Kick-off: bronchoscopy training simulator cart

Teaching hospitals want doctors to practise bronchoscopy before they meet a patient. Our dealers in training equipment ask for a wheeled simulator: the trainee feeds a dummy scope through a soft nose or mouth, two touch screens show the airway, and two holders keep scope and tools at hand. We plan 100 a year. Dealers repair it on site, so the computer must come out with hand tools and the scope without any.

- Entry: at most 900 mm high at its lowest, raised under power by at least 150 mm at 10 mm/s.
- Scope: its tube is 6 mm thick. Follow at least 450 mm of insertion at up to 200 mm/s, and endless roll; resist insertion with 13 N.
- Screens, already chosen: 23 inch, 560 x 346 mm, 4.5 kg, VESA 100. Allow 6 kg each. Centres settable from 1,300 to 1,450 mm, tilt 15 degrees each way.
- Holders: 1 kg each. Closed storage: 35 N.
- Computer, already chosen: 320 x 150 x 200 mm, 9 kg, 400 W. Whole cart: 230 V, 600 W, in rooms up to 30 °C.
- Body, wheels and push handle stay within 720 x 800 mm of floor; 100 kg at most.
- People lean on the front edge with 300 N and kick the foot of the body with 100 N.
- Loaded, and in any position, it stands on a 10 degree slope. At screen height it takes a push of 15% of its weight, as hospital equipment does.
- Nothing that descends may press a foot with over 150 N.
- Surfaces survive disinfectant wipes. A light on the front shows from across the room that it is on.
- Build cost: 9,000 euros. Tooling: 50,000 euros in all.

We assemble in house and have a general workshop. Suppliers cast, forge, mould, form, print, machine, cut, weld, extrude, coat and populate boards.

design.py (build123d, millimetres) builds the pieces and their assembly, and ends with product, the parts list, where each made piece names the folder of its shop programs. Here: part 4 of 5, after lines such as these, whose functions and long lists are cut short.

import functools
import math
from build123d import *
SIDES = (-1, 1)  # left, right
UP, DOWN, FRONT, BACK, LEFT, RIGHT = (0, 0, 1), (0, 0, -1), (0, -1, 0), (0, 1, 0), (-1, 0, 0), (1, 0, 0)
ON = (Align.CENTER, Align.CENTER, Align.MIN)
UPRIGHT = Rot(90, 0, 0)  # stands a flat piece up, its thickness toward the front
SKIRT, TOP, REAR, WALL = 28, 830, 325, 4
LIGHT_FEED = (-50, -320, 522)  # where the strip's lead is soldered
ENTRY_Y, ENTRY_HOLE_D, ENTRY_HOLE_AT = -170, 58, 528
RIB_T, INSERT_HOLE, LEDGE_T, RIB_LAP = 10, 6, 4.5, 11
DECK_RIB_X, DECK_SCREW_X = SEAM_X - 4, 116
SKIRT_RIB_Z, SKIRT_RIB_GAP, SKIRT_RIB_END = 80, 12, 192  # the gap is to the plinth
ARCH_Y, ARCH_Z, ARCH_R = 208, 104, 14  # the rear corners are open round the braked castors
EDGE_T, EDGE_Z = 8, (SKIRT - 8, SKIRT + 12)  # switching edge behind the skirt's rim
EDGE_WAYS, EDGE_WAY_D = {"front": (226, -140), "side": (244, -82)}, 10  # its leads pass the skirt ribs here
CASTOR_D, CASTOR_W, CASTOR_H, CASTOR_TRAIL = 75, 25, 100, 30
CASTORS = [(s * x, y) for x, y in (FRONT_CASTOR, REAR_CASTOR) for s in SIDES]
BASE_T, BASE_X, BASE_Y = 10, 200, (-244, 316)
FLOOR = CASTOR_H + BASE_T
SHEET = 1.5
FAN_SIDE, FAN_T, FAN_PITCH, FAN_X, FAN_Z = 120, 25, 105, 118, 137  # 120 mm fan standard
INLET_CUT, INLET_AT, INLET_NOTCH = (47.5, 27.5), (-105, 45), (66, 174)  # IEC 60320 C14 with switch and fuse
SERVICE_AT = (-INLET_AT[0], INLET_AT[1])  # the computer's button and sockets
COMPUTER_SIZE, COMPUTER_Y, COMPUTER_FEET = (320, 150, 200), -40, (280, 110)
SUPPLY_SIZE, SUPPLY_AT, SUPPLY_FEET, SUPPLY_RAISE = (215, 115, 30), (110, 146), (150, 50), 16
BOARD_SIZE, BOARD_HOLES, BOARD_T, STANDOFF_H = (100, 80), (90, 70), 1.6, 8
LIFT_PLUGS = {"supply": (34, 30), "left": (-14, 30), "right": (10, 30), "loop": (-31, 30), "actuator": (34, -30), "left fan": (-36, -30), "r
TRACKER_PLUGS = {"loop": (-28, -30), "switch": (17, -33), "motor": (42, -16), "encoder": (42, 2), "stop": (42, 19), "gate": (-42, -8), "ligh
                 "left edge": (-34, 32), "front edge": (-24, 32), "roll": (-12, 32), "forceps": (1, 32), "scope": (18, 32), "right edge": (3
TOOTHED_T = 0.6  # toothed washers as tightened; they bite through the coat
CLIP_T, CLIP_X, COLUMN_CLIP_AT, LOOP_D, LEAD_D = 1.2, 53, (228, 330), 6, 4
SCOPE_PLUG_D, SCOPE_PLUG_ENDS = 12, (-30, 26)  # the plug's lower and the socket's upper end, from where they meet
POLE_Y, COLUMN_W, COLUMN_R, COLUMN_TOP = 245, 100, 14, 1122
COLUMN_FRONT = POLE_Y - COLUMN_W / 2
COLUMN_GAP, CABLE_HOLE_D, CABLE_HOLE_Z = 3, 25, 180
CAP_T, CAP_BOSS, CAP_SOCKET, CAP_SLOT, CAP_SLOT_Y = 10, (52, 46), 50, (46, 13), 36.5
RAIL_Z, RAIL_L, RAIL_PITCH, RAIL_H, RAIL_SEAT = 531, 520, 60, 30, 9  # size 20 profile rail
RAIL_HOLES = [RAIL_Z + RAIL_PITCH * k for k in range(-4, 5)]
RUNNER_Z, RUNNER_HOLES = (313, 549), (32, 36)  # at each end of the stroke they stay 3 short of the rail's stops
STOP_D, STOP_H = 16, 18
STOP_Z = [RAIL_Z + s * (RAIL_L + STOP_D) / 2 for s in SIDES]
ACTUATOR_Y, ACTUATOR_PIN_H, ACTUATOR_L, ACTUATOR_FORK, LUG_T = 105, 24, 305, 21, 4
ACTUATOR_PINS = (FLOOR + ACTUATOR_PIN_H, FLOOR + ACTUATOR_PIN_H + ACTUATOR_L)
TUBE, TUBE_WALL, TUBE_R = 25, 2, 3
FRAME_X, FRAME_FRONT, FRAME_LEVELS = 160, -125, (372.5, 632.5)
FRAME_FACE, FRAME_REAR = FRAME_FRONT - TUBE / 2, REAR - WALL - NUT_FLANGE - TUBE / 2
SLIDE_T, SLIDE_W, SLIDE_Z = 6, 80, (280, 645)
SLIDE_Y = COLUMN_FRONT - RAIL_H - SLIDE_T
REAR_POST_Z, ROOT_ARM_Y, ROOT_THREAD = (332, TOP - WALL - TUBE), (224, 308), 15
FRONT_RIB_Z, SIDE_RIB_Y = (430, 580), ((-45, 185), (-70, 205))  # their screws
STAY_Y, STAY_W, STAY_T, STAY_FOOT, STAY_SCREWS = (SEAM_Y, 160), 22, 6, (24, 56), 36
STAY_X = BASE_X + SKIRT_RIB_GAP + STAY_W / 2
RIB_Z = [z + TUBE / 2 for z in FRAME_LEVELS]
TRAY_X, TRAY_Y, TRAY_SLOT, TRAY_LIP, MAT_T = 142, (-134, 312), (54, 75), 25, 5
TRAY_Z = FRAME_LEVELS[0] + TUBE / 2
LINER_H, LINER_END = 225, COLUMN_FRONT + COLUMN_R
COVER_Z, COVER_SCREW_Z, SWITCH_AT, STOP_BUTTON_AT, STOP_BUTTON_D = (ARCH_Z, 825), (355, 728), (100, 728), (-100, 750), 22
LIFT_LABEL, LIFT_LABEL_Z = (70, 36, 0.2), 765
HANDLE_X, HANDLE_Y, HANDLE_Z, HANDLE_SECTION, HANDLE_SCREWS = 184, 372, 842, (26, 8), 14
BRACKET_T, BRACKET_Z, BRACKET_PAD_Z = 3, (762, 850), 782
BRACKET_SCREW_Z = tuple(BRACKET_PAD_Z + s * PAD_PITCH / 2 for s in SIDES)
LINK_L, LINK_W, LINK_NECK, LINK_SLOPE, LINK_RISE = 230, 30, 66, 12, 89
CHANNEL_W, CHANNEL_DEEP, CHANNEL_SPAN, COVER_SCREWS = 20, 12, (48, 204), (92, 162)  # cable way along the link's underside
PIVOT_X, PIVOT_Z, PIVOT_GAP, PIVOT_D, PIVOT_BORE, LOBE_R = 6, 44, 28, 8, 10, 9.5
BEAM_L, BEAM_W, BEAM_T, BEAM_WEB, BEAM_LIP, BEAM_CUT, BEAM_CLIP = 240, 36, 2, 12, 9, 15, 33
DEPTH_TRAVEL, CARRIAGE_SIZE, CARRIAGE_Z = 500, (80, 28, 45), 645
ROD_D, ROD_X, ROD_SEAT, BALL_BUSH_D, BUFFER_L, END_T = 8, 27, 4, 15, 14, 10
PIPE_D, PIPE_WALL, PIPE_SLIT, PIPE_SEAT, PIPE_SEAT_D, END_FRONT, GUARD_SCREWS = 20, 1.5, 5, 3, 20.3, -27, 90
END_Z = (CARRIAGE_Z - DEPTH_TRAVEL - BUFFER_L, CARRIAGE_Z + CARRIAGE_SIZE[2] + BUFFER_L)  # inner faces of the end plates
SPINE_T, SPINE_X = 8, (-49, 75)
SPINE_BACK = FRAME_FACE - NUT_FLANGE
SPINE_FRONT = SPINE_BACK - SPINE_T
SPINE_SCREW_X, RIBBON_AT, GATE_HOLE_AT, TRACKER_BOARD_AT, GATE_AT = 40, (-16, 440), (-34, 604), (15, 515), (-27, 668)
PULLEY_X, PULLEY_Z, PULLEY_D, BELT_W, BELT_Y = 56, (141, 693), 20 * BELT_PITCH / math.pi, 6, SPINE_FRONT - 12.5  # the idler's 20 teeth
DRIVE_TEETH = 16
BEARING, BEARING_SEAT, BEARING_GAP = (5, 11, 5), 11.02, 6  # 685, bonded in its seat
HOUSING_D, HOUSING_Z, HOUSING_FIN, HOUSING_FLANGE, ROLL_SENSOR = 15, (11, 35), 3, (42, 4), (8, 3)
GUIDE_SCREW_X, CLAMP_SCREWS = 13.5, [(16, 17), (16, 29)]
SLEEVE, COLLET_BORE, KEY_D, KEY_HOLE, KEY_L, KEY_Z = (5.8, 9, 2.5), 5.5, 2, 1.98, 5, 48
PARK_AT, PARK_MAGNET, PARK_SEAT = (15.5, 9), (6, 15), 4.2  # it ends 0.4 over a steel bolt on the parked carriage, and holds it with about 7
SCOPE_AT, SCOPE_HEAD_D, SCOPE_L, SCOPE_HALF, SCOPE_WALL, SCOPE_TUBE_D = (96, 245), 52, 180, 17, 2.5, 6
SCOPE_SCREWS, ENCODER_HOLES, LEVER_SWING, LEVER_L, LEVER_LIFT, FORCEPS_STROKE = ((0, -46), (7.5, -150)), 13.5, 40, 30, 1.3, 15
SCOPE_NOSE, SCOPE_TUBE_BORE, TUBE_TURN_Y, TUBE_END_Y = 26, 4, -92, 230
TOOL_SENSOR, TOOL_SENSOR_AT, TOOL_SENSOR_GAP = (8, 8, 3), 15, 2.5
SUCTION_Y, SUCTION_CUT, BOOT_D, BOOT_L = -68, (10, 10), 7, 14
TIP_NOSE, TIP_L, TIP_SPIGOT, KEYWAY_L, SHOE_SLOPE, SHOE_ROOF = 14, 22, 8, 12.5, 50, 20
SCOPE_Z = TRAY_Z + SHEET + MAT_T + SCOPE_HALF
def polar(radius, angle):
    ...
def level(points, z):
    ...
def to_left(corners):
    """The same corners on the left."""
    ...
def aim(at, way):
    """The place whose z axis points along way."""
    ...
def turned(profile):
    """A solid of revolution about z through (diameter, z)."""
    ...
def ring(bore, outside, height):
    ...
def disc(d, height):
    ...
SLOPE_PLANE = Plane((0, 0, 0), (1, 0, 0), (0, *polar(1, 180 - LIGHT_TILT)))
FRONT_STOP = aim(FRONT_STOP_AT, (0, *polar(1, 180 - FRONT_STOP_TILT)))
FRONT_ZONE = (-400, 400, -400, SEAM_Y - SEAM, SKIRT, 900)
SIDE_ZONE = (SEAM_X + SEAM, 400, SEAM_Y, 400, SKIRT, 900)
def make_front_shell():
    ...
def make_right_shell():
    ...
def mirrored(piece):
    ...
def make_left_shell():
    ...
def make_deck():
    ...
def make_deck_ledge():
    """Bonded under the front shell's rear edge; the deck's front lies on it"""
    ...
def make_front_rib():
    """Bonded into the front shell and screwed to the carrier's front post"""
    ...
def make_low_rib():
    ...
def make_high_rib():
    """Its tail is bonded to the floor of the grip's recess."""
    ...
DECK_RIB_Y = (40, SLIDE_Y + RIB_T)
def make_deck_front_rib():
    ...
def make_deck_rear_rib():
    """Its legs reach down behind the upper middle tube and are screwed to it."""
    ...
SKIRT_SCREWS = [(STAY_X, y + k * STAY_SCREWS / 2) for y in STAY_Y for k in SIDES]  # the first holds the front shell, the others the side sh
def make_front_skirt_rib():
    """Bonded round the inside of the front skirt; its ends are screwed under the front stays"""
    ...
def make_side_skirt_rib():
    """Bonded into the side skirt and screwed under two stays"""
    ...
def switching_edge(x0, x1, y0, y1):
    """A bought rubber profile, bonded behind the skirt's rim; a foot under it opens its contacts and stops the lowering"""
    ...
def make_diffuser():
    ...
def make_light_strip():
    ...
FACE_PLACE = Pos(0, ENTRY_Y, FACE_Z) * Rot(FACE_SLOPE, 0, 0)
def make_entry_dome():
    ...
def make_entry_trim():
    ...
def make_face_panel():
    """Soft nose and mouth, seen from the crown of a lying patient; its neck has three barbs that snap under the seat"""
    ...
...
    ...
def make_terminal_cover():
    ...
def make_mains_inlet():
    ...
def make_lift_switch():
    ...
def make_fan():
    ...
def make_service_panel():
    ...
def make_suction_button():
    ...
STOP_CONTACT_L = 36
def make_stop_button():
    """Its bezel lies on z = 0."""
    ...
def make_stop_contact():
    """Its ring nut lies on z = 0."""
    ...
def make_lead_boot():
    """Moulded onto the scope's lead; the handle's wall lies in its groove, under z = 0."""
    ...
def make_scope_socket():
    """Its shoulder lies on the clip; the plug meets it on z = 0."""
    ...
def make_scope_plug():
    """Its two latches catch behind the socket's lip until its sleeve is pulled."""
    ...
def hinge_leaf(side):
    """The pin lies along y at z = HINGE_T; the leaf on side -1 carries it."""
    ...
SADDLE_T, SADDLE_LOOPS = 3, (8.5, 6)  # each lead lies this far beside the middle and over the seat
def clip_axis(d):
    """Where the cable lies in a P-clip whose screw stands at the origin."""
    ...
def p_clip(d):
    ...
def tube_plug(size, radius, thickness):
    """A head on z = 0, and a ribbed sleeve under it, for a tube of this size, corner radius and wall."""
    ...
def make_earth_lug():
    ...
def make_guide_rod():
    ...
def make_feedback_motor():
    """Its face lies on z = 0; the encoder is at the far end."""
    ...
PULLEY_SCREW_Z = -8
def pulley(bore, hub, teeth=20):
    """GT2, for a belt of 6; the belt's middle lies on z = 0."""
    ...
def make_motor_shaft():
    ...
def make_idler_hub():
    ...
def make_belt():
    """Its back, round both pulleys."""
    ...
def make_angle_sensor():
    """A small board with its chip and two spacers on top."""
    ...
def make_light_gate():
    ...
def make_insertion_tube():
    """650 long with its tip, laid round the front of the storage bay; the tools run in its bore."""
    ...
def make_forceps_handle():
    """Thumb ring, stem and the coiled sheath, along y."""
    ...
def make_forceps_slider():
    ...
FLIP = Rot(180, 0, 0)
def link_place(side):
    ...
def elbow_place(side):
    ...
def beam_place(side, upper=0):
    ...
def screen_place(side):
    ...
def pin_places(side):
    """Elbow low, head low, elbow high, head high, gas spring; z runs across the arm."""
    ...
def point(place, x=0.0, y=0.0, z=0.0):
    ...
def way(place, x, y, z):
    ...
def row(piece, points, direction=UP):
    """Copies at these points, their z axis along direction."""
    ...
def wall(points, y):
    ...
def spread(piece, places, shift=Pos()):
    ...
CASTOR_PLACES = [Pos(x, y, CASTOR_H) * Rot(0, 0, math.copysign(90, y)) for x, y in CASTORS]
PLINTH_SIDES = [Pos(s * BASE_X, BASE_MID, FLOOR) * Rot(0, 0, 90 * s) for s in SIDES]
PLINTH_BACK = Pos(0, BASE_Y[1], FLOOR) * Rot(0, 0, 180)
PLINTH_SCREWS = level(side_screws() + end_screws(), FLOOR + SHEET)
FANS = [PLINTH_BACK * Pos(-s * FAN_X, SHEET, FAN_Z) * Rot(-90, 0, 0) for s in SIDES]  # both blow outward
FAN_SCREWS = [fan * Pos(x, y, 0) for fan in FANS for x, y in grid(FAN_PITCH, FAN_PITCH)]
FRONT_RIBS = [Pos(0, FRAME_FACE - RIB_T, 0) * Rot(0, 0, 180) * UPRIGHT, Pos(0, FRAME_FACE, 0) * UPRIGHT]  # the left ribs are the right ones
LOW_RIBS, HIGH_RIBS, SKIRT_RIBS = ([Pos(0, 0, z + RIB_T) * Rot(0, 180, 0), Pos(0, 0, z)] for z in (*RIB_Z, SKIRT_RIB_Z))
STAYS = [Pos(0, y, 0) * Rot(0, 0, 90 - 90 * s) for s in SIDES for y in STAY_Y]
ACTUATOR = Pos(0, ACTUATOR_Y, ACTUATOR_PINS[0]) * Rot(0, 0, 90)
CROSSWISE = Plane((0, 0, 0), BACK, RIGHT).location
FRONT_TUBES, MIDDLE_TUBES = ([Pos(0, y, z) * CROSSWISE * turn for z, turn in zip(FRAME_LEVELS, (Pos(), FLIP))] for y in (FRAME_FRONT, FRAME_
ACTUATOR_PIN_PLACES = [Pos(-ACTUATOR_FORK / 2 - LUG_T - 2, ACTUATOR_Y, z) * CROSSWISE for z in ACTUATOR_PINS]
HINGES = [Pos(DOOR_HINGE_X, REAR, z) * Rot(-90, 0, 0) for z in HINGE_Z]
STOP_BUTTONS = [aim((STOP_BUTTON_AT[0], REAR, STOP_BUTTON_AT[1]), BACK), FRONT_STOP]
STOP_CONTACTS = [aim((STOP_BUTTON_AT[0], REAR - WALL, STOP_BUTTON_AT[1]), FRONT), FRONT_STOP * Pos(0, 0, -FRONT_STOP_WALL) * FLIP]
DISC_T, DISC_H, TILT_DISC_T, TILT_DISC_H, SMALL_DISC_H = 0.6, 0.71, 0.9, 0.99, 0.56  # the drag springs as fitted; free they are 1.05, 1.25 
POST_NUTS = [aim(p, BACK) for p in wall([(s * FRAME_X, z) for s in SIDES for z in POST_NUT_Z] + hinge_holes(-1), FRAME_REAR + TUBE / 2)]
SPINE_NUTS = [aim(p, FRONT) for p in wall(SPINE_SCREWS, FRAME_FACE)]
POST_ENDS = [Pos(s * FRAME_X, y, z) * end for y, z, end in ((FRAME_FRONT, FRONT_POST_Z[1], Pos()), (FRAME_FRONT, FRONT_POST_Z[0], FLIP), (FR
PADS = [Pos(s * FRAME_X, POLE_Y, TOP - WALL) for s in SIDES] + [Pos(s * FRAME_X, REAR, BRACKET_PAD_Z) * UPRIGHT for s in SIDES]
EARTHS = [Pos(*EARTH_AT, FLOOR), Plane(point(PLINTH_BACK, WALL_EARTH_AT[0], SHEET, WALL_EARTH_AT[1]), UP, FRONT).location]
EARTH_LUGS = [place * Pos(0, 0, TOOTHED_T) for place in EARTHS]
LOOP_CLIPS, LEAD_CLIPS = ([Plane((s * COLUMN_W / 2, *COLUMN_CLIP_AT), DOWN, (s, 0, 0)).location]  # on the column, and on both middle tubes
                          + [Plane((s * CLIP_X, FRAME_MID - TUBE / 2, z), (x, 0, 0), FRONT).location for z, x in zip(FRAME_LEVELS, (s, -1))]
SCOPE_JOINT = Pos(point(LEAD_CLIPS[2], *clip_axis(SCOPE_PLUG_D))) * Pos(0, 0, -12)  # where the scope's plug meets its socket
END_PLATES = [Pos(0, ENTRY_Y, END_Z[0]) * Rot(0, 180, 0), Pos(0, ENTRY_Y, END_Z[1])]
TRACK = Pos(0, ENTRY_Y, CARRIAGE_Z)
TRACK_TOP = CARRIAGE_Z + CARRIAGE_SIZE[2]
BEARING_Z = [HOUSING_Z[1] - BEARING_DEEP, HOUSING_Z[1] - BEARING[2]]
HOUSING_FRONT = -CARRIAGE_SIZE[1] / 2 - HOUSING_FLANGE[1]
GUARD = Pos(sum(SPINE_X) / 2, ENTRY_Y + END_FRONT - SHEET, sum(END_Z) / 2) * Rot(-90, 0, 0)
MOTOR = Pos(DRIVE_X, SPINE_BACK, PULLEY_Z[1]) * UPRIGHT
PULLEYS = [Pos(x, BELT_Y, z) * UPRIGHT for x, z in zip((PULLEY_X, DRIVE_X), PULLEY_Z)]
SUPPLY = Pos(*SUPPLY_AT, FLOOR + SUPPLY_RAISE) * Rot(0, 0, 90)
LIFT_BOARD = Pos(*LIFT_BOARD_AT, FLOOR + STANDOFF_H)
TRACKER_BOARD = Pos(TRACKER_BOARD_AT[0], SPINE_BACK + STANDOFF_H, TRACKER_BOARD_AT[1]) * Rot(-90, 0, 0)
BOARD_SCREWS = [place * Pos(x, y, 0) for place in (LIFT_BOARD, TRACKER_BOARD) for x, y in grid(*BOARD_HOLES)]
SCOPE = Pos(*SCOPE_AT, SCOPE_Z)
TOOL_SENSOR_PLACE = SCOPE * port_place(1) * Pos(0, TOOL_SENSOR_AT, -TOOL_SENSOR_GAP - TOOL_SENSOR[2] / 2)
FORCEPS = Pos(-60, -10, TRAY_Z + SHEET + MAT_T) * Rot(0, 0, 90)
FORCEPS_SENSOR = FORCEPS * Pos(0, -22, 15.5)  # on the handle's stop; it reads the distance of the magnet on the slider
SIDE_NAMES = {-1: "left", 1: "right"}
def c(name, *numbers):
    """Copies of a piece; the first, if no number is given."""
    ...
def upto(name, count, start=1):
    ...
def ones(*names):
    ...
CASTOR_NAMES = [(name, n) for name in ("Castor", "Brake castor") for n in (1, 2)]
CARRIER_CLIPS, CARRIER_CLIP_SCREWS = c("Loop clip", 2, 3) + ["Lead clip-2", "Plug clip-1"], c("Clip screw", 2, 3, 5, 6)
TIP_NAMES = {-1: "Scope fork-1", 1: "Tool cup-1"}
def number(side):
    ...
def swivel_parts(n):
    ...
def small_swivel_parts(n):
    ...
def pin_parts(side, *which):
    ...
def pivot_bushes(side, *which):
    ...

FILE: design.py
def loops():
    return [{"between": [f"{side} high beam", f"{side} {other}"], "at": list(point(pin_places(s)[k])), "axis": list(way(elbow_place(s), 0, -1, 0))}
            for s, side in SIDE_NAMES.items() for k, other in ((3, "head"), (4, "spring tube"))]


def put(copies, direction=None, travel=40):
    return {"put": copies, **({"from": list(direction), "travel": travel} if direction else {})}


def led(copies, *moves):
    return {"put": copies, "path": [list(move) for move in moves]}


def built(name, steps, direction, travel):
    """A group that is put together aside, and the step that brings it in."""
    return [{"group": name, "steps": steps}, put([f"@{name}"], direction, travel)]


def in_turn(copies, direction, travel=40):
    return [put([copy], direction, travel) for copy in copies]


def carrier_steps():
    return [
        put(c("Slide plate")), put(c("Middle tube", 1, 2), FRONT), put(c("Actuator lug", 1, 2), FRONT),
        *[put(c("Low rail", number(s)) + c("High rail", number(s)), (s, 0, 0)) for s in SIDES],
        put(ones("Left post", "Right post"), BACK), put(c("Front post", 1, 2), FRONT), put(c("Front tube", 1, 2), FRONT), put(c("Root arm", 1, 2), UP),
        put(c("Skirt stay", 1, 2), LEFT), put(c("Skirt stay", 3, 4), RIGHT), put(upto("Stay foot", 4), DOWN),
        put(upto("Rivet nut", 12), BACK), put(upto("Rivet nut", 4, 13), FRONT), put(c("Post plug", 1, 2), UP), put(upto("Post plug", 4, 3), DOWN), put(CARRIER_CLIPS, FRONT), put(CARRIER_CLIP_SCREWS, FRONT),
        put(c("Scope socket"), UP),
    ]


def tracker_steps():
    spindle = [put(c("Collet")), put(c("Collet key"), BACK), put(c("Collet sleeve"), UP), put(c("Roll magnet"), DOWN), put(["Bearing inner ring-2", "Bearing outer ring-2"], DOWN),
               put(c("Bearing spacer"), DOWN), put(ones("Bearing inner ring", "Bearing outer ring"), DOWN), put(c("Collet shim"), DOWN), put(c("Collet clip"), LEFT, 20)]
    housing = [put(c("Spindle housing")), *built("spindle", spindle, UP, 40), put(c("Roll sensor"), DOWN)]
    carriage = [put(c("Carriage")), put(c("Park bolt"), UP), put(c("Ball bush", 1, 2), UP, 60), *built("housing", housing, FRONT, 40), put(c("Belt clamp"), FRONT, 50),
                put(c("Housing screw", 1, 2) + c("Clamp screw", 1, 2), FRONT)]
    return [
        put(c("Tracker spine")), put(ones("Feedback motor", "Motor shaft"), BACK), put(c("Motor screw", 1, 2), FRONT), put(c("Drive pulley"), FRONT), put(c("Pulley screw"), RIGHT),
        put(ones("Idler hub", "Idler wheel"), FRONT), put(c("Idler screw"), FRONT, 50), put(c("Idler nut"), BACK), {"put": c("Belt"), "in_place": "wound"},
        put(c("Light gate"), FRONT), put(c("Gate screw"), FRONT), put(upto("Standoff", 4, 5), BACK), put(c("Tracker board"), BACK), put(upto("Board screw", 4, 5), BACK),
        *built("slide", [put(c("Bottom plate")), put(c("Guide rod", 1, 2) + c("Guide pipe"), UP), put(c("Rod screw", 1, 2), DOWN), put(c("Buffer", 1, 2), UP, 600), *built("carriage", carriage, UP, 90),
                         put(c("Buffer", 3, 4), UP), *built("top end", [put(c("Top plate")), put(c("Park magnet"), DOWN)], UP, 40),
                         put(c("Rod screw", 3, 4), UP), put(c("Wiper"), UP), put(c("Scope guide"), UP), put(c("Guide screw", 1, 2), UP)], FRONT, 60),
        put(upto("End screw", 4), BACK), led(c("Belt jaw"), (2, 0, 0), (0, -60, 0)), put(c("Jaw screw", 1, 2), RIGHT),
    ]

def scope_steps():
    lid = [put(c("Scope lid")), *built("lever shaft", [put(c("Lever shaft")), put(c("Sensor magnet"), DOWN)], DOWN, 40),
           *in_turn(ones("Lever spring", "Thumb lever"), UP), put(c("Lever pin"), RIGHT), put(c("Suction button"), UP)]
    return [put(c("Scope case")), put(c("Angle sensor"), UP), put(c("Scope screw", 1, 2), UP), put(ones("Tool sensor", "Lead boot", "Insertion tube"), UP), put(c("Scope tip"), BACK),
            *built("scope lid", lid, UP, 40), put(c("Scope screw", 3, 4), UP)]


def front_steps():
    inward = tuple(-SLOPE_PLANE.z_dir)
    ribs = [step for n in (1, 2) for step in built(f"front rib {n}", [put(c("Front rib", n)), put(upto("Rib insert", 2, 2 * n - 1), BACK)], BACK, 60)]
    return [put(c("Front shell")), *built("light", [put(c("Diffuser")), put(c("Light strip"), inward)], inward, 60), put(c("Deck ledge"), DOWN), *ribs,
            put(ones("Front skirt rib", "Front edge"), BACK, 230),
            put(["Stop button-2"], way(FRONT_STOP, *UP)), put(["Stop contact-2"], way(FRONT_STOP, *DOWN)),
            put(c("Entry dome"), UP, 90), put(c("Entry trim"), (0, -0.5, 1), 70), put(c("Face panel"), way(FACE_PLACE, *UP))]


def holder_steps(s):
    n, side = number(s), SIDE_NAMES[s]
    root, tip = small_swivel_parts(n), small_swivel_parts(n + 2)
    link = [put(c("Holder link", n)), put(c("Holder bush", n, n + 2), DOWN), put(c("Holder bush", n + 4, n + 6), UP),
            *built(f"{side} tip", [put([TIP_NAMES[s]]), put(tip[:1], DOWN, 60), put(tip[1:2], UP)], DOWN, 40), *in_turn(tip[2:] + c("Holder cap", n + 2), UP)]
    return [put(c("Pad", n), UP), *built(f"{side} holder base", [put(c("Holder base", n)), put(root[:1], DOWN), put(root[1:2], UP)], UP, 20), put(upto("Root screw", 2, 2 * n - 1), UP),
            *built(f"{side} holder arm", link, UP, 40), *in_turn(root[2:] + c("Holder cap", n), UP)]


def link_steps(s):
    n, under = number(s), way(link_place(s) * UNDERSIDE.location, *UP)
    return [put(c("Lower link", n)), put(c("Shoulder bush", 2 * n - 1) + c("Swivel bush", n + 4), DOWN), put(c("Shoulder bush", 2 * n) + c("Swivel bush", n), UP),
            put(c("Shoulder stop pin", n), (0, 0, -s)), put(c("Link cover", n), under), put(upto("Link cover screw", 2, 2 * n - 1), under)]


def arm_steps(s):
    n, side = number(s), SIDE_NAMES[s]
    along, over, near, far = (way(beam_place(s), *v) for v in (RIGHT, UP, FRONT, BACK))
    elbow, pan = swivel_parts(n), swivel_parts(n + 2)

    def bushes(*which):
        return [put(pivot_bushes(s, *which)[::2], near), put(pivot_bushes(s, *which)[1::2], far)]

    def pinned(k):
        return [put(pin_parts(s, k)[:1], near, 50), *in_turn(pin_parts(s, k)[1:], far)]

    low_beam = [put(c("Beam", n)), put(c("Cable saddle", n), over), put(c("Saddle screw", n), way(beam_place(s), *DOWN)), put(c("Saddle nut", n), over)]
    head = [put(c("Arm head", n)), *bushes(1, 3), put(c("Swivel bush", n + 2), UP), put(c("Swivel bush", n + 6), DOWN)]
    upper_arm = [put(c("Elbow post", n)), put(elbow[:2], DOWN), *bushes(0, 2), *built(f"{side} beam", low_beam, along, 60),
                 put(c("Gas spring rod", n) + c("Gas spring tube", n), over, 60), *pinned(0), *built(f"{side} arm head", head, along, 60), *pinned(1),
                 put(c("Spring spacer", 2 * n - 1, 2 * n), over), put(c("Beam", n + 2), over), put(c("Beam cover", n), over, 50), *pinned(2), *pinned(3), *pinned(4)]
    bracket = [put(c("Screen plate", n)), put(c("Tilt ear", 2 * n - 1, 2 * n), BACK)]
    tilt_head = [put(c("Pan block", n)), put(pan[:2], DOWN), put(c("Friction washer", 2 * n - 1), LEFT), put(c("Friction washer", 2 * n), RIGHT),
                 *built(f"{side} screen bracket", bracket, FRONT, 70), put(c("Tilt bolt", n), LEFT, 60), *in_turn(c("Tilt spring", n) + c("Tilt nut", n), RIGHT),
                 put(c("Tilt stop pin", n), RIGHT, 50)]
    return [*built(f"{side} upper arm", upper_arm, UP, 50), *in_turn(elbow[2:], DOWN), *built(f"{side} tilt head", tilt_head, UP, 50), *in_turn(pan[2:], DOWN),
            put(c("Screen housing", n) + c("Screen glass", n), FRONT), put(upto("Screen screw", 4, 4 * n - 3), BACK)]


def plinth_screws(*numbers):
    return [put(c("Toothed washer", *(len(EARTHS) + n for n in numbers)), UP), put(c("Plinth screw", *numbers), UP)]


def order():
    steps = [
        put(c("Base plate")),
        *[put([f"{name} {part}-{n}" for part in ("head", "fork", "wheel")], DOWN) for name, n in CASTOR_NAMES], put(upto("Castor nut", 4), UP),
        put(c("Column"), UP), put(upto("Column screw", 4), DOWN), *in_turn(ones("Grommet", "Loop clip", "Clip screw"), LEFT), *in_turn(["Grommet-2", "Lead clip-1", "Clip screw-4"], RIGHT),
        put(upto("Supply spacer", 4), UP), put(ones("Power supply", "Terminal cover"), RIGHT, 160), put(upto("Supply washer", 4), DOWN), put(upto("Supply screw", 4), DOWN),
        put(c("Lift rail"), FRONT), put(upto("Rail screw", len(RAIL_HOLES)), FRONT), *in_turn(c("Rail carriage", 1, 2), UP, RAIL_L + 40),
        put(c("Rail stop", 1, 2), FRONT), put(c("Stop screw", 1, 2), FRONT), put(c("Actuator foot", 1, 2), UP), put(upto("Foot screw", 4), UP),
        {"group": "carrier", "steps": carrier_steps()}, led(["@carrier"], (0, -8, 0), (0, 0, 900)), put(upto("Carriage screw", 8), FRONT),
        led(ones("Actuator housing", "Actuator rod"), (0, -60, 0), (0, 0, 600)), put(c("Actuator pin", 1, 2), LEFT), put(c("Pin clip", 1, 2), FRONT, 20),
        *in_turn(ones("Toothed washer", "Earth lug", "Earth washer", "Earth screw"), UP),
        put(upto("Standoff", 4), UP), put(c("Lift board"), UP), put(upto("Board screw", 4), UP), led(c("Computer"), (0, 0, 20), (0, -320, 0)), put(upto("Computer screw", 4), DOWN),
    ]
    rear_wall = [put(c("Plinth rear")), put(c("Earth screw", 2), BACK), *in_turn(["Toothed washer-2", "Earth lug-2", "Earth washer-2", "Earth nut-1"], FRONT)]
    forceps = [put(ones("Forceps handle", "Forceps slider")), put(ones("Forceps sensor", "Forceps magnet"), UP)]
    steps += [
        *built("rear plinth wall", rear_wall, BACK, 60), *plinth_screws(11, 12), put(ones("Mains inlet", "Service panel"), BACK),
        put(c("Fan", 1), LEFT, 200), put(c("Fan", 2), RIGHT, 200), put(upto("Fan screw", 8), BACK), *[led(upto("Fan nut", 4, 4 * number(s) - 3), (0, -15, 0), (200 * s, 0, 0)) for s in SIDES],
        *[led(c("Plinth side", number(s)), (0, 0, 2), (0, -600, 0)) for s in SIDES], *plinth_screws(*range(1, 9)),
        *built("tray", [put(c("Storage tray")), put(c("Bay liner", 1, 2), UP), put(c("Tray mat"), UP, 240)], FRONT, 460), put(upto("Tray screw", 4), UP, 280),
        {"group": "scope", "steps": scope_steps()}, led(["@scope"], (0, 0, 30), (0, -460, 0)), put(c("Scope plug"), DOWN), {"group": "forceps", "steps": forceps}, led(["@forceps"], (0, 0, 30), (0, -200, 0)),
        *built("tracker", tracker_steps(), FRONT, 120), put(upto("Spine screw", 4), FRONT, 80), put(c("Belt guard"), FRONT, 70), put(upto("Guard screw", 4), FRONT),
        put(c("Plinth front"), FRONT), *plinth_screws(9, 10),
        *built("front", front_steps(), FRONT, 260), put(upto("Front rib screw", 4), BACK, 50),
    ]
    for s, side in SIDE_NAMES.items():
        n, name = number(s), side.title()
        ribs = c("Low rib", n) + c("High rib", n) + c("Side skirt rib", n) + c(f"{name} edge")
        steps += [{"group": f"{side} side", "steps": [put(c(f"{name} shell")), put(ribs, (-s, 0, 0), 140)]}, led([f"@{side} side"], (0, RIB_LAP + 2, 0), (160 * s, 0, 0)),
                  put(upto("Side rib screw", 4, 4 * n - 3), UP, 450)]
    steps += [put(upto("Skirt screw", 8), DOWN)]
    handle = [put(c("Handle rail")), put(c("Left bracket"), LEFT), put(c("Right bracket"), RIGHT), put(c("Handle screw", 1, 2), LEFT), put(c("Handle screw", 3, 4), RIGHT)]
    pole = [put(c("Column cap")), put(c("Pole"), UP, 60), put(c("Pole bolt"), LEFT, 70), put(c("Pole nut"), RIGHT)]
    door = [put(c("Door")), put(c("Door magnet", 1, 2), FRONT), *[put(c("Fixed leaf", n) + c("Door leaf", n), BACK) for n in (1, 2)],
            put(upto("Door screw", 4), BACK), put(upto("Door nut", 4), FRONT)]
    cover = [put(c("Rear cover")), put(ones("Lift switch", "Lift label", "Stop button"), BACK), put(c("Stop contact"), FRONT)]
    return steps + [
        *built("deck", [put(c("Deck")), put(ones("Deck front rib", "Deck rear rib"), DOWN)], UP, 520), put(c("Deck screw", 1, 2), BACK, 180), *holder_steps(-1), *holder_steps(1),
        *built("pole", pole, UP, 70), put(upto("Cap screw", 4), UP), put(c("Cap grommet"), UP), put(c("Pole collar"), UP, 360), put(c("Collar pin"), RIGHT, 60),
        *built("links", [*link_steps(1), *built("left link", link_steps(-1), LEFT, 70)], UP, 340), put(c("Top ring"), UP, 290), put(c("Collar pin", 2), RIGHT, 50), put(c("Pole plug"), UP),
        *arm_steps(-1), *arm_steps(1),
        *built("cover", cover, BACK, 80), put(upto("Cover screw", 4), BACK),
        put(c("Pad", 3, 4), BACK), *built("handle", handle, BACK, 40), put(upto("Bracket screw", 4), BACK), *built("door", door, BACK, 40), put(upto("Hinge screw", 4), BACK),
    ]


def lead(d, finish, *stations):
    """A cable through stations (body, point) or (body, point, direction); without one it heads from the station before to the one after."""
    points = [Vector(station[1]) for station in stations]
    ways = [Vector(station[2]) if len(station) > 2 else points[k + 1] - points[k - 1] for k, station in enumerate(stations)]
    return {"d": d, "finish": f"{finish} plastic", "through": [[station[0], list(p), list(v.normalized())] for station, p, v in zip(stations, points, ways)]}


def on(body, *stations):
    """Stations on one body: x, y, z and perhaps a direction."""
    return [(body, station[:3], *station[3:]) for station in stations]


def carried(body, place, *stations):
    """The same, given in a piece's own frame."""
    return [(body, point(place, *station[:3]), way(place, *station[3])) for station in stations]


def screen_lead(s, video):
    """From the plinth up the column, under the link, through the post and the low beam to the screen's sockets; free loops lie behind the shoulder, the elbow and the screen"""
    side, k = SIDE_NAMES[s], 1 if video else -1
    z, x, slope = CABLE_HOLE_Z + 4 * s, s * (11 - 5 * k), (polar(1, LINK_SLOPE)[0], 0, polar(1, LINK_SLOPE)[1])
    start = on("chassis", (60 + 12 * s, COMPUTER_BACK, 180 + 4 * s, BACK), (88 + 6 * s, 200, z, BACK)) if video else on("chassis", (*lift_port(side), UP), (-104 + 6 * s, 215, z, BACK))
    first, last = (UNDERSIDE.from_local_coords((along_link(at), s * k * 6.7, -7.5)) for at in (CHANNEL_SPAN[0] + 26, CHANNEL_SPAN[1] - 34))
    return lead(4.5 if video else 3.5, "light grey", *start,
                *on("chassis", (k * COLUMN_W / 2, POLE_Y, z, (-k, 0, 0)), (x + 6 * k, POLE_Y + 20, 300, UP), (x, POLE_Y + CAP_SLOT_Y, 1000, UP), (x, POLE_Y + CAP_SLOT_Y, COLUMN_TOP + 2, UP),
                    (x + 14 * s, POLE_Y + 58 + 3 * k, COLUMN_TOP + 22, (s, 0.6, 0.1))),
                *carried(f"{side} link", link_place(s), (47 + 3 * k, 38 * s, -14, (0, -s, 0.1)), (52, first.Y + 4 * s, first.Z - 20, (0.6, -0.3 * s, 0.75)), (*first, slope), (*last, slope),
                         (last.X + 26, last.Y + 8 * s, last.Z - 12, (0.4, s, -0.2)), (last.X + 46, s * (72 + 3 * k), last.Z + 30, UP)),
                *carried(f"{side} post", elbow_place(s), (-42, 3 * k, PIVOT_Z + 10, (1, 0, 0.4)), (PIVOT_X, 3 * k, PIVOT_Z + 16, (1, 0, 0.3))),
                *carried(f"{side} low beam", beam_place(s), (BEAM_CLIP, SADDLE_LOOPS[0] * k, BEAM_T - BEAM_WEB + SADDLE_LOOPS[1], RIGHT), (75, 12 * k, -3, RIGHT), (BEAM_L - 50, 12.5 * k, -6, RIGHT), (BEAM_L - 9, 9 * k, -10, (1, 0, -0.8))),
                *carried(f"{side} screen", screen_place(s), (15 * k, 30, SOCKET_Z - LEAD_SAG, FRONT), (15 * k, -8, SOCKET_Z - 22, UP), (15 * k, -8, SOCKET_Z, UP)))


COMPUTER_BACK = COMPUTER_Y + COMPUTER_SIZE[1] / 2 - 3


def lift_port(name, aside=0):
    return point(LIFT_BOARD * Pos(aside, 0, 0), *LIFT_PLUGS[name], BOARD_T)


def tracker_port(name):
    return point(TRACKER_BOARD, *TRACKER_PLUGS[name], BOARD_T)


def supply_terminal(k):
    return point(SUPPLY, TERMINAL_AT[0] + 3, TERMINAL_AT[1] - TERMINAL_PITCH * k, TERMINAL_H + 1.5)


def through_clip(place, d, direction):
    return (*point(place, *clip_axis(d)), direction)


def edge_leads():
    """From each switching edge through its skirt rib, up beside a stay and over the plinth to the tracker board."""
    (x, y), beside_tray = EDGE_WAYS["side"], (TRAY_X + FRAME_INSIDE) / 2
    sides = [on("carrier", (s * (x + 9), y, EDGE_Z[1], UP), (s * x, y, SKIRT_RIB_Z, UP), (s * x, y, SKIRT_RIB_Z + 2 * RIB_T, UP), (s * STAY_X, y - 10, 300, UP), (s * FRAME_X, y, 345, (-s, 0, 0)),
                (s * beside_tray, y, 360, UP), (s * beside_tray, y, TRAY_Z + TRAY_LIP, UP), (s * 80, -100, 475, (-s, 0, 0.3)), (*tracker_port(f"{side} edge"), FRONT)) for s, side in SIDE_NAMES.items()]
    x, y = EDGE_WAYS["front"]
    front = on("carrier", (-x - 7, y, EDGE_Z[1], UP), (-x, y, SKIRT_RIB_Z, UP), (-STAY_X, y + 30, 290, UP), (-FRAME_X, -150, 340, RIGHT), (-100, -146, 400, UP), (-60, -105, 465, (1, 0.3, 0.4)),
               (*tracker_port("front edge"), FRONT))
    return [lead(2.5, "grey", *stations) for stations in (front, *sides)]


def cables():
    inlet_x, inlet_y, inlet_z = -INLET_AT[0], BASE_Y[1] - 24, FLOOR + INLET_AT[1]
    (base_lug, wall_lug), motor_end = (point(place, 16, 0, 2) for place in EARTH_LUGS), SPINE_BACK + 86
    usb = Vector(tracker_port("usb")) + Vector(BACK) * 4
    (ribbon_x, ribbon_z), fan_y, fan_z = RIBBON_AT, BASE_Y[1] - SHEET - FAN_T, FLOOR + FAN_Z - 52
    coil = [(x, y - 25, SCOPE_Z + 24 - 1.2 * k, (y, -x, 0)) for k in range(9) for x, y in [polar(80, -90 * k)]]  # two turns, so that the scope reaches the entry
    tool_coil = [(x, y - 25, SCOPE_Z + 22 - 0.7 * k, (-y, x, 0)) for k in range(15) for x, y in [polar(64, 180 + 90 * k)]]
    return [
        lead(6.5, "black", *on("chassis", (inlet_x, inlet_y, inlet_z + 8, FRONT), (112, 262, 185), (125, 200, 215), (120, COMPUTER_BACK, 235, FRONT))),
        *[lead(2.5, colour, *on("chassis", (inlet_x + 8 * k - 14, inlet_y, inlet_z - 4, FRONT), (*supply_terminal(k), FRONT))) for k, colour in ((4, "brown"), (3, "blue"))],
        lead(2.5, "#9acd32", *on("chassis", (inlet_x - 4, inlet_y, inlet_z - 6, FRONT), (inlet_x + 2, inlet_y - 16, 128, DOWN), (*base_lug, LEFT))),
        lead(2.5, "#9acd32", *on("chassis", (*base_lug, RIGHT), (120, 278, 122, (1, -0.2, 0.7)), (*supply_terminal(2), FRONT))),
        lead(2.5, "#9acd32", *on("chassis", (inlet_x - 4, inlet_y, inlet_z, FRONT), (125, 276, 166, (1, 0.2, 0.4)), (148, 300, 172, (0.4, 1, -0.3)), (*wall_lug, DOWN))),
        *[lead(2.8, colour, *on("chassis", (*supply_terminal(k), BACK), (supply_terminal(k)[0], 268, 155, UP), (supply_terminal(k)[0], 245, 166, FRONT),
                                (62, 182 + 2 * k, 162, (-1, -0.3, 0)), (0, 178 + 2 * k, 156, LEFT), (*lift_port("supply", x), DOWN))) for k, x, colour in ((-3, -2, "red"), (-1, 2, "black"))],
        lead(5, "black", *on("chassis", (*lift_port("actuator"), UP), (-52, 72, 138, (1, -0.2, -0.5)), (-18, ACTUATOR_Y - 34, 116, RIGHT), (0, ACTUATOR_Y - 34, ACTUATOR_PINS[0] + 4, UP))),
        lead(2.5, "black", *on("chassis", (*lift_port("left fan"), UP), (-156, 180, 170, BACK), (-FAN_X - 40, fan_y, fan_z, BACK))),
        lead(2.5, "black", *on("chassis", (*lift_port("right fan"), UP), (0, 150, 165, RIGHT), (150, 215, 185, BACK), (FAN_X + 40, fan_y, fan_z, BACK))),
        lead(6, "black", *on("chassis", (-inlet_x, inlet_y, inlet_z, FRONT), (-135, 220, 200, (0, -1, 0.6)), (-100, 90, 252, (0.6, -1, 0)), (0, 70, 255, RIGHT), (40, COMPUTER_BACK, 245, FRONT))),
        *[screen_lead(s, video) for s in SIDES for video in (False, True)],
        lead(LOOP_D, "grey", *on("chassis", (*lift_port("loop"), UP), (-110, 268, 300, (0.6, 0.5, 0.7)), through_clip(LOOP_CLIPS[0], LOOP_D, FRONT), (-68, 192, 305, (-0.2, -0.3, -1)), (-66, 158, 215, FRONT)),
             *on("carrier", *[through_clip(place, LOOP_D, UP) for place in LOOP_CLIPS[1:]], (-38, 95, 672, FRONT), (-20, -20, 620), (*tracker_port("loop"), FRONT))),
        lead(LEAD_D, "grey", *on("chassis", (100, COMPUTER_BACK, 210, BACK), (110, 262, 300, (-0.4, 0.6, 0.7)), through_clip(LEAD_CLIPS[0], LEAD_D, FRONT), (68, 192, 305, (0.2, -0.3, -1)), (66, 158, 215, FRONT)),
             *on("carrier", through_clip(LEAD_CLIPS[1], LEAD_D, UP), (42, 122, 560, UP), (30, 75, 630, FRONT), (usb.X, usb.Y + 20, usb.Z + 52, FRONT), (usb.X, usb.Y, usb.Z + 32, DOWN), (*usb, DOWN))),
        lead(3.5, "grey", *on("carrier", (SWITCH_AT[0], REAR - 17, SWITCH_AT[1], FRONT), (90, 146, 660, FRONT), (60, -40, 612), (*tracker_port("switch"), FRONT))),
        lead(4.5, "grey", *on("carrier", (STOP_BUTTON_AT[0], REAR - WALL - STOP_CONTACT_L, STOP_BUTTON_AT[1], FRONT), (-90, 146, 660, FRONT), (-60, 40, 640), (30, -50, 540), (*tracker_port("stop"), FRONT))),
        lead(4.5, "grey", *on("carrier", (*tracker_port("front stop"), BACK), (-88, -125, 500, FRONT), (-78, -210, 540, (0.4, -1, 0.5)),
                              (*point(STOP_CONTACTS[1], z=STOP_CONTACT_L), way(FRONT_STOP, *UP)))),
        *edge_leads(),
        *[lead(3.5, "black", *on("carrier", (*tracker_port(name), BACK), (PULLEY_X + x, motor_end + 26, 640, UP), (PULLEY_X + x, motor_end, PULLEY_Z[1], FRONT))) for x, name in ((-5, "motor"), (5, "encoder"))],
        lead(2.5, "grey", *on("carrier", (*tracker_port("gate"), BACK), (-32, -108, 585, UP), (GATE_HOLE_AT[0], SPINE_BACK - SPINE_T / 2, GATE_HOLE_AT[1], FRONT),
                              (-31, SPINE_FRONT - 4, 625, UP), (-39, SPINE_FRONT - 3, 658, UP), (GATE_AT[0] - 5, SPINE_FRONT - 2, GATE_AT[1], RIGHT))),
        lead(1, "grey", *on("carrier", (*tracker_port("roll"), BACK), (ribbon_x, -112, 458, DOWN), (ribbon_x, SPINE_BACK, ribbon_z, FRONT), (ribbon_x, SPINE_FRONT - 3, ribbon_z - 12, DOWN),
                            (ribbon_x, SPINE_FRONT - 3, ribbon_z - 50, DOWN), (ribbon_x, SPINE_FRONT - 7, ribbon_z - 54, FRONT)),
             *carried("tracker carriage", TRACK, (ribbon_x, 14, -30, UP), (ribbon_x, 0, -4, FRONT), (-8, -13.5, -3, (1, -0.3, 0.2)), (0, -14, 4, (0, 1, 0.6)), (0, -6, 6, BACK), (0, 0, HOUSING_Z[0], UP))),
        *[lead(1.6, colour, *on("carrier", (*Vector(tracker_port("light")) + Vector(UP) * k, BACK), (-74, -125, 515 + k, FRONT), (*Vector(LIGHT_FEED) + Vector(UP) * k, FRONT)))
          for k, colour in ((1.2, "red"), (-1.2, "black"))],
        lead(LEAD_D, "black", *on("carrier", (*tracker_port("scope"), BACK), (55, 20, 630), (62, 98, 668, BACK), (*point(SCOPE_JOINT, z=SCOPE_PLUG_ENDS[1]), DOWN))),
        lead(LEAD_D, "black", *on("carrier", (*point(SCOPE_JOINT, z=SCOPE_PLUG_ENDS[0]), DOWN), (76, 85, 470, (0.1, -1, -0.8)), *coil,
                                  (104, -66, SCOPE_Z + 14, RIGHT), (128, -20, SCOPE_Z + 8, BACK), (131, 150, SCOPE_Z, BACK), (131, 285, SCOPE_Z, BACK), (113, 304, SCOPE_Z, LEFT)),
             *carried("carrier", SCOPE, (0, SCOPE_HEAD_D / 2 + BOOT_L, 0, FRONT), (0, SCOPE_HEAD_D / 2 - 5, 0, FRONT), (0, 8, -3, FRONT))),
        *[lead(1.2, colour, *carried("carrier", SCOPE, (k, SUCTION_Y, SCOPE_HALF - 12, DOWN), (k - 9, -46, -4, BACK), (k - 5, -8, -3.7, BACK))) for k, colour in ((1, "red"), (-1, "black"))],
        lead(1.6, "grey", *carried("carrier", TOOL_SENSOR_PLACE, (TOOL_SENSOR[0] / 2, 2, 0, (1, 1, 0))), *carried("carrier", SCOPE, (-1, -140, -4, BACK), (9, -46, -4, BACK), (5, -8, -3.7, BACK))),
        lead(2.5, "black", *on("carrier", (*tracker_port("forceps"), BACK), (-20, 10, 460, LEFT), *tool_coil), *carried("carrier", FORCEPS_SENSOR, (45, -40, 8, BACK), (5, 0, 0, LEFT))),
    ]


if __name__ == "__main__":
    large_washer, drag_spring = ring(5.3, 15, 1), disc_spring(16, 8.2, DISC_T, DISC_H)
    castor_head, castor_wheel, beam = make_castor_head(), make_castor_wheel(), make_beam()
    side_edge = switching_edge(*SIDE_ZONE[:3], ARCH_Y - 8)
    assembly = Compound(children=[
        Pos(0, 0, CASTOR_H) * make_base_plate(),  # Base plate-1
        *spread(castor_head, CASTOR_PLACES[:2]),  # Castor head
        *spread(castor_fork(False), CASTOR_PLACES[:2]),  # Castor fork
        *spread(castor_wheel, CASTOR_PLACES[:2]),  # Castor wheel
        *spread(castor_head, CASTOR_PLACES[2:]),  # Brake castor head
        *spread(castor_fork(True), CASTOR_PLACES[2:]),  # Brake castor fork
        *spread(castor_wheel, CASTOR_PLACES[2:]),  # Brake castor wheel
        *row(nut(12), level(CASTORS, FLOOR)),  # Castor nut
        Pos(0, POLE_Y, FLOOR) * make_column(),  # Column-1
        *row(cap_screw(8, 30), level(COLUMN_SCREWS, CASTOR_H), DOWN),  # Column screw
        *spread(make_grommet(), [aim((s * COLUMN_W / 2, POLE_Y, CABLE_HOLE_Z), (s, 0, 0)) for s in SIDES]),  # Grommet
        Pos(0, COLUMN_FRONT, 0) * make_lift_rail(),  # Lift rail-1
        *row(make_rail_carriage(), [(0, COLUMN_FRONT, z) for z in RUNNER_Z]),  # Rail carriage
        *row(cap_screw(5, 16), [(0, COLUMN_FRONT - RAIL_SEAT, z) for z in RAIL_HOLES], FRONT),  # Rail screw
        *row(make_rail_stop(), [(0, COLUMN_FRONT, z) for z in STOP_Z], FRONT),  # Rail stop
        *row(button_screw(5, 25), [(0, COLUMN_FRONT - STOP_H, z) for z in STOP_Z], FRONT),  # Stop screw
        *spread(make_actuator_foot(), [Pos(s * ACTUATOR_FORK / 2, ACTUATOR_Y, FLOOR) * Rot(0, 0, 90 - 90 * s) for s in SIDES]),  # Actuator foot
        *row(cap_screw(6, 12), level(foot_screws(), FLOOR + LUG_T)),  # Foot screw
        ACTUATOR * make_actuator_housing(),  # Actuator housing-1
        ACTUATOR * make_actuator_rod(),  # Actuator rod-1
        *spread(make_actuator_pin(), ACTUATOR_PIN_PLACES),  # Actuator pin
        *spread(e_clip(5, 11, 0.7), ACTUATOR_PIN_PLACES, Pos(0, 0, 2 + PIN_GRIP)),  # Pin clip
        Pos(0, COMPUTER_Y, FLOOR) * make_computer(),  # Computer-1
        *row(button_screw(5, 16), level(COMPUTER_SCREWS, CASTOR_H), DOWN),  # Computer screw
        SUPPLY * make_power_supply(),  # Power supply-1
        SUPPLY * make_terminal_cover(),  # Terminal cover-1
        *row(ring(4.3, 8, SUPPLY_RAISE), level(SUPPLY_SCREWS, FLOOR)),  # Supply spacer
        *row(ring(4.3, 9, 0.8), level(SUPPLY_SCREWS, CASTOR_H), DOWN),  # Supply washer
        *row(button_screw(4, 30), level(SUPPLY_SCREWS, CASTOR_H - 0.8), DOWN),  # Supply screw
        LIFT_BOARD * make_lift_board(),  # Lift board-1
        TRACKER_BOARD * make_tracker_board(),  # Tracker board-1
        *spread(make_standoff(), BOARD_SCREWS, Pos(0, 0, -STANDOFF_H)),  # Standoff
        *spread(button_screw(3, 6), BOARD_SCREWS, Pos(0, 0, BOARD_T)),  # Board screw
        *spread(ring(4.3, 8, TOOTHED_T), EARTHS + [Pos(p) for p in PLINTH_SCREWS]),  # Toothed washer
        *spread(make_earth_lug(), EARTH_LUGS),  # Earth lug
        *spread(ring(4.1, 7.6, 0.9), EARTH_LUGS, Pos(0, 0, 0.8)),  # Earth washer
        *spread(button_screw(4, 10), [EARTH_LUGS[0] * Pos(0, 0, 1.7), EARTHS[1] * Pos(0, 0, -SHEET) * FLIP]),  # Earth screw
        EARTH_LUGS[1] * Pos(0, 0, 1.7) * nut(4),  # Earth nut-1
        *spread(p_clip(LOOP_D), LOOP_CLIPS),  # Loop clip
        *spread(p_clip(LEAD_D), LEAD_CLIPS[:2]),  # Lead clip
        LEAD_CLIPS[2] * p_clip(SCOPE_PLUG_D),  # Plug clip-1
        SCOPE_JOINT * make_scope_socket(),  # Scope socket-1
        SCOPE_JOINT * make_scope_plug(),  # Scope plug-1
        *spread(tapping_screw(4.2, 9.5), LOOP_CLIPS + LEAD_CLIPS, Pos(0, 0, 2 * CLIP_T)),  # Clip screw
        *spread(make_plinth_side(), PLINTH_SIDES),  # Plinth side
        Pos(0, BASE_Y[0], FLOOR) * make_plinth_front(),  # Plinth front-1
        PLINTH_BACK * make_plinth_rear(),  # Plinth rear-1
        *spread(button_screw(4, 8), map(Pos, PLINTH_SCREWS), Pos(0, 0, TOOTHED_T)),  # Plinth screw
        PLINTH_BACK * Pos(INLET_AT[0], 0, INLET_AT[1]) * UPRIGHT * make_mains_inlet(),  # Mains inlet-1
        PLINTH_BACK * Pos(SERVICE_AT[0], 0, SERVICE_AT[1]) * UPRIGHT * make_service_panel(),  # Service panel-1
        *spread(make_fan(), FANS),  # Fan
        *spread(button_screw(4, 35), FAN_SCREWS, Pos(0, 0, -SHEET) * FLIP),  # Fan screw
        *spread(nut(4, 1.8), FAN_SCREWS, Pos(0, 0, FAN_T)),  # Fan nut
        Pos(-FRAME_X, FRAME_REAR, 0) * make_left_post(),  # Left post-1
        Pos(FRAME_X, FRAME_REAR, 0) * make_right_post(),  # Right post-1
        *row(make_front_post(), [(s * FRAME_X, FRAME_FRONT, 0) for s in SIDES]),  # Front post
        *spread(make_low_rail(), [Pos(s * FRAME_X, 0, FRAME_LEVELS[0]) for s in SIDES], UPRIGHT),  # Low rail
        *spread(make_high_rail(), [Pos(s * FRAME_X, 0, FRAME_LEVELS[1]) for s in SIDES], UPRIGHT),  # High rail
        *spread(make_root_arm(), [Pos(s * FRAME_X, 0, REAR_POST_Z[1] + TUBE / 2) for s in SIDES], UPRIGHT),  # Root arm
        *spread(make_front_tube(), FRONT_TUBES),  # Front tube
        *spread(make_middle_tube(), MIDDLE_TUBES),  # Middle tube
        *spread(make_skirt_stay(), STAYS, Pos(0, STAY_T / 2, 0) * UPRIGHT),  # Skirt stay
        *spread(make_stay_foot(), STAYS, Pos(STAY_X, 0, SKIRT_RIB_Z + RIB_T)),  # Stay foot
        Pos(0, SLIDE_Y + SLIDE_T, 0) * UPRIGHT * make_slide_plate(),  # Slide plate-1
        *spread(make_actuator_lug(), [Pos(x, ACTUATOR_Y, ACTUATOR_PINS[1]) for x in (-ACTUATOR_FORK / 2 - LUG_T, ACTUATOR_FORK / 2)], CROSSWISE),  # Actuator lug
        *row(cap_screw(5, 12), wall(RUNNER_SCREWS, SLIDE_Y), FRONT),  # Carriage screw
        *spread(tube_plug(TUBE, TUBE_R, TUBE_WALL), POST_ENDS),  # Post plug
        *spread(make_rivet_nut(), POST_NUTS + SPINE_NUTS),  # Rivet nut
        *spread(make_pad(), PADS),  # Pad
        Pos(0, 0, TRAY_Z) * make_storage_tray(),  # Storage tray-1
        *spread(make_bay_liner(), [Plane((s * (TRAY_SLOT[0] + SHEET), TRAY_SLOT[1] - SHEET, TRAY_Z + SHEET + LINER_H / 2), BACK, (-s, 0, 0)).location for s in SIDES]),  # Bay liner
        *row(tapping_screw(4.2, 9.5), level(TRAY_SCREWS, TRAY_Z + SHEET)),  # Tray screw
        Pos(0, 0, TRAY_Z + SHEET) * make_tray_mat(),  # Tray mat-1
        Pos(0, SPINE_BACK, 0) * UPRIGHT * make_tracker_spine(),  # Tracker spine-1
        *row(button_screw(5, 20), wall(SPINE_SCREWS, SPINE_FRONT), FRONT),  # Spine screw
        END_PLATES[0] * make_bottom_plate(),  # Bottom plate-1
        END_PLATES[1] * make_top_plate(),  # Top plate-1
        END_PLATES[1] * Pos(*PARK_AT, PARK_SEAT) * FLIP * disc(*PARK_MAGNET),  # Park magnet-1
        Pos(0, ENTRY_Y, END_Z[0] - PIPE_SEAT + PIPE_L / 2) * make_guide_pipe(),  # Guide pipe-1

        GUARD * make_belt_guard(),  # Belt guard-1
        *row(button_screw(4, 8), [(x, GUARD.position.Y, z) for x in GUARD_SCREW_X for _, z in END_SCREWS[::2]], FRONT),  # Guard screw
        *row(cap_screw(4, 16), wall(END_SCREWS, SPINE_BACK), BACK),  # End screw
        *row(make_guide_rod(), [(s * ROD_X, ENTRY_Y, END_Z[0] - ROD_SEAT) for s in SIDES]),  # Guide rod
        *spread(button_screw(4, 16), [place * Pos(s * ROD_X, 0, END_T) for place in END_PLATES for s in SIDES]),  # Rod screw
        *row(ring(ROD_D - 0.3, 14, BUFFER_L), [(s * ROD_X, ENTRY_Y, z) for z in (END_Z[0], TRACK_TOP) for s in SIDES]),  # Buffer
        TRACK * make_carriage(),  # Carriage-1
        TRACK * Pos(*PARK_AT, CARRIAGE_SIZE[2]) * make_park_bolt(),  # Park bolt-1
        *row(ring(ROD_D + 0.04, BALL_BUSH_D, CARRIAGE_SIZE[2]), [(s * ROD_X, ENTRY_Y, CARRIAGE_Z) for s in SIDES]),  # Ball bush
        *spread(ring(7.3, BEARING[1], BEARING[2]), [TRACK * Pos(0, 0, z) for z in BEARING_Z]),  # Bearing outer ring
        *spread(ring(BEARING[0], 6.9, BEARING[2]), [TRACK * Pos(0, 0, z) for z in BEARING_Z]),  # Bearing inner ring
        TRACK * Pos(0, 0, BEARING_Z[0] + BEARING[2]) * make_bearing_spacer(),  # Bearing spacer-1
        TRACK * make_spindle_housing(),  # Spindle housing-1
        TRACK * make_collet(),  # Collet-1
        TRACK * Pos(0, 0, BEARING_Z[0] - SHIM_T) * ring(5.05, 6.8, SHIM_T),  # Collet shim-1
        TRACK * Pos(0, 0, BEARING_Z[0] - SHIM_T - 0.7) * e_clip(4, 9, 0.7),  # Collet clip-1
        TRACK * Pos(0, 0, SLEEVE_Z) * ring(SLEEVE[0], SLEEVE[1] - 0.04, SLEEVE[2]),  # Collet sleeve-1
        TRACK * aim((0, COLLET_D / 2, KEY_Z), FRONT) * dowel(KEY_D, KEY_L),  # Collet key-1
        TRACK * Pos(0, 0, COLLET_Z[0]) * disc(3, 2),  # Roll magnet-1
        TRACK * Pos(0, 0, HOUSING_Z[0]) * disc(*ROLL_SENSOR),  # Roll sensor-1
        *row(button_screw(3, 12), [point(TRACK, -x, HOUSING_FRONT, z) for x, z in CLAMP_SCREWS], FRONT),  # Housing screw
        TRACK * make_belt_clamp(),  # Belt clamp-1
        *row(button_screw(3, 16), [point(TRACK, x, HOUSING_FRONT - 4, z) for x, z in CLAMP_SCREWS], FRONT),  # Clamp screw
        TRACK * make_belt_jaw(),  # Belt jaw-1
        *row(tapping_screw(2.9, 13), [point(TRACK, *p) for p in JAW_SCREWS], RIGHT),  # Jaw screw
        MOTOR * make_feedback_motor(),  # Feedback motor-1
        MOTOR * Pos(0, 0, -19.9) * make_motor_shaft(),  # Motor shaft-1
        *row(sunk_screw(3, 12), wall(MOTOR_SCREWS, SPINE_FRONT), FRONT),  # Motor screw
        PULLEYS[1] * pulley(5, 7, DRIVE_TEETH),  # Drive pulley-1
        PULLEYS[1] * aim((7, 0, PULLEY_SCREW_Z), RIGHT) * set_screw(3, 5),  # Pulley screw-1
        PULLEYS[0] * pulley(8.1, 0),  # Idler wheel-1
        PULLEYS[0] * make_idler_hub(),  # Idler hub-1
        PULLEYS[0] * Pos(0, 0, 5.5) * cap_screw(5, 35),  # Idler screw-1
        aim((PULLEY_X, SPINE_BACK, PULLEY_Z[0]), BACK) * nut(5, 1.5),  # Idler nut-1
        PULLEYS[0] * make_belt(),  # Belt-1
        Pos(GATE_AT[0], SPINE_FRONT, GATE_AT[1]) * UPRIGHT * make_light_gate(),  # Light gate-1
        aim((GATE_AT[0], SPINE_FRONT - 3, GATE_AT[1]), FRONT) * button_screw(3, 10),  # Gate screw-1
        Pos(0, ENTRY_Y, END_Z[1] + END_T) * make_wiper(),  # Wiper-1
        Pos(0, ENTRY_Y, END_Z[1] + END_T) * make_scope_guide(),  # Scope guide-1
        *row(button_screw(3, 10), [(s * GUIDE_SCREW_X, ENTRY_Y, END_Z[1] + END_T + 4) for s in SIDES]),  # Guide screw
        SCOPE * Rot(0, 180, 0) * make_scope_case(),  # Scope case-1
        SCOPE * make_scope_lid(),  # Scope lid-1
        *row(tapping_screw(2.9, 13), [point(SCOPE, s * ENCODER_HOLES, 0, BOARD_T + 3 - SENSOR_Z) for s in SIDES] + [point(SCOPE, x, y, 4) for x, y in SCOPE_SCREWS]),  # Scope screw
        SCOPE * Pos(0, 0, SHAFT_FOOT) * make_lever_shaft(),  # Lever shaft-1
        SCOPE * Pos(0, 0, SHAFT_FOOT) * disc(6, 2.5),  # Sensor magnet-1
        SCOPE * Pos(0, 0, -SENSOR_Z) * make_angle_sensor(),  # Angle sensor-1
        SCOPE * Pos(0, 0, SCOPE_HALF) * ring(15.3, 18.6, LEVER_LIFT),  # Lever spring-1
        SCOPE * Pos(0, 0, SCOPE_HALF + LEVER_LIFT) * make_thumb_lever(),  # Thumb lever-1
        aim(point(SCOPE, -8, 0, LEVER_PIN_Z), RIGHT) * dowel(LEVER_PIN_D, 16),  # Lever pin-1
        Pos(0, 0, SCOPE_Z) * make_insertion_tube(),  # Insertion tube-1
        Pos(-SCOPE_AT[0], TUBE_END_Y + TIP_L, SCOPE_Z) * UPRIGHT * make_scope_tip(),  # Scope tip-1
        SCOPE * aim((0, SCOPE_HEAD_D / 2, 0), BACK) * make_lead_boot(),  # Lead boot-1
        SCOPE * Pos(0, SUCTION_Y, SCOPE_HALF) * make_suction_button(),  # Suction button-1
        TOOL_SENSOR_PLACE * Box(*TOOL_SENSOR),  # Tool sensor-1
        FORCEPS * make_forceps_handle(),  # Forceps handle-1
        FORCEPS * make_forceps_slider(),  # Forceps slider-1
        FORCEPS_SENSOR * Box(10, 4, 3),  # Forceps sensor-1
        FORCEPS * Pos(0, -29, 13.5) * disc(8, 5),  # Forceps magnet-1
        Pos() * make_front_shell(),  # Front shell-1
        SLOPE_PLANE.location * make_diffuser(),  # Diffuser-1
        Pos() * make_light_strip(),  # Light strip-1
        Pos() * make_entry_dome(),  # Entry dome-1
        Pos() * make_entry_trim(),  # Entry trim-1
        FACE_PLACE * make_face_panel(),  # Face panel-1
        Pos() * make_deck_ledge(),  # Deck ledge-1
        *spread(make_front_rib(), FRONT_RIBS),  # Front rib
        *row(turned([(5, 0), (6, 0), (6, -10), (5, -10)]), [(s * FRAME_X, FRAME_FACE, z) for s in SIDES for z in FRONT_RIB_Z], BACK),  # Rib insert
        *row(cap_screw(5, 10), [(s * FRAME_X, FRAME_FACE + TUBE_WALL, z) for s in SIDES for z in FRONT_RIB_Z], BACK),  # Front rib screw
        Pos() * make_left_shell(),  # Left shell-1
        Pos() * make_right_shell(),  # Right shell-1
        *spread(make_low_rib(), LOW_RIBS),  # Low rib
        *spread(make_high_rib(), HIGH_RIBS),  # High rib
        *row(tapping_screw(4.2, 19), [(s * FRAME_X, y, z + RIB_T) for s in SIDES for z, ys in zip(RIB_Z, SIDE_RIB_Y) for y in ys]),  # Side rib screw
        Pos(0, 0, SKIRT_RIB_Z) * make_front_skirt_rib(),  # Front skirt rib-1
        *spread(make_side_skirt_rib(), SKIRT_RIBS),  # Side skirt rib
        *row(button_screw(5, 16), level(to_left(SKIRT_SCREWS) + SKIRT_SCREWS, SKIRT_RIB_Z), DOWN),  # Skirt screw
        Pos() * switching_edge(*FRONT_ZONE[:4]),  # Front edge-1
        Pos() * mirrored(side_edge),  # Left edge-1
        Pos() * side_edge,  # Right edge-1
        Pos() * make_deck(),  # Deck-1
        Pos(0, DECK_RIB_Y[0], 0) * UPRIGHT * make_deck_front_rib(),  # Deck front rib-1
        Pos(0, DECK_RIB_Y[1], 0) * UPRIGHT * make_deck_rear_rib(),  # Deck rear rib-1
        *row(tapping_screw(4.2, 19), [(s * DECK_SCREW_X, DECK_RIB_Y[1], FRAME_LEVELS[1]) for s in SIDES], BACK),  # Deck screw
        Pos() * make_left_bracket(),  # Left bracket-1
        Pos() * make_right_bracket(),  # Right bracket-1
        Pos(0, HANDLE_Y, HANDLE_Z) * make_handle_rail(),  # Handle rail-1
        *spread(button_screw(4, 12), [aim((s * (HANDLE_X + BRACKET_T), HANDLE_Y + k * HANDLE_SCREWS / 2, HANDLE_Z), (s, 0, 0)) for s in SIDES for k in SIDES]),  # Handle screw
        *row(button_screw(5, 20), [(s * FRAME_X, REAR + BRACKET_T, z) for s in SIDES for z in BRACKET_SCREW_Z], BACK),  # Bracket screw
        Pos(0, REAR, 0) * UPRIGHT * make_rear_cover(),  # Rear cover-1
        *row(button_screw(5, 16), [(s * FRAME_X, REAR, z) for s in SIDES for z in COVER_SCREW_Z], BACK),  # Cover screw
        Pos(SWITCH_AT[0], REAR, SWITCH_AT[1]) * Rot(-90, 0, 90) * make_lift_switch(),  # Lift switch-1
        Pos(SWITCH_AT[0], REAR, LIFT_LABEL_Z) * Rot(-90, 0, 0) * Box(*LIFT_LABEL, align=ON),  # Lift label-1
        *spread(make_stop_button(), STOP_BUTTONS),  # Stop button
        *spread(make_stop_contact(), STOP_CONTACTS),  # Stop contact
        Pos(0, REAR, 0) * UPRIGHT * make_door(),  # Door-1
        *spread(hinge_leaf(-1), HINGES),  # Fixed leaf
        *spread(hinge_leaf(1), HINGES),  # Door leaf
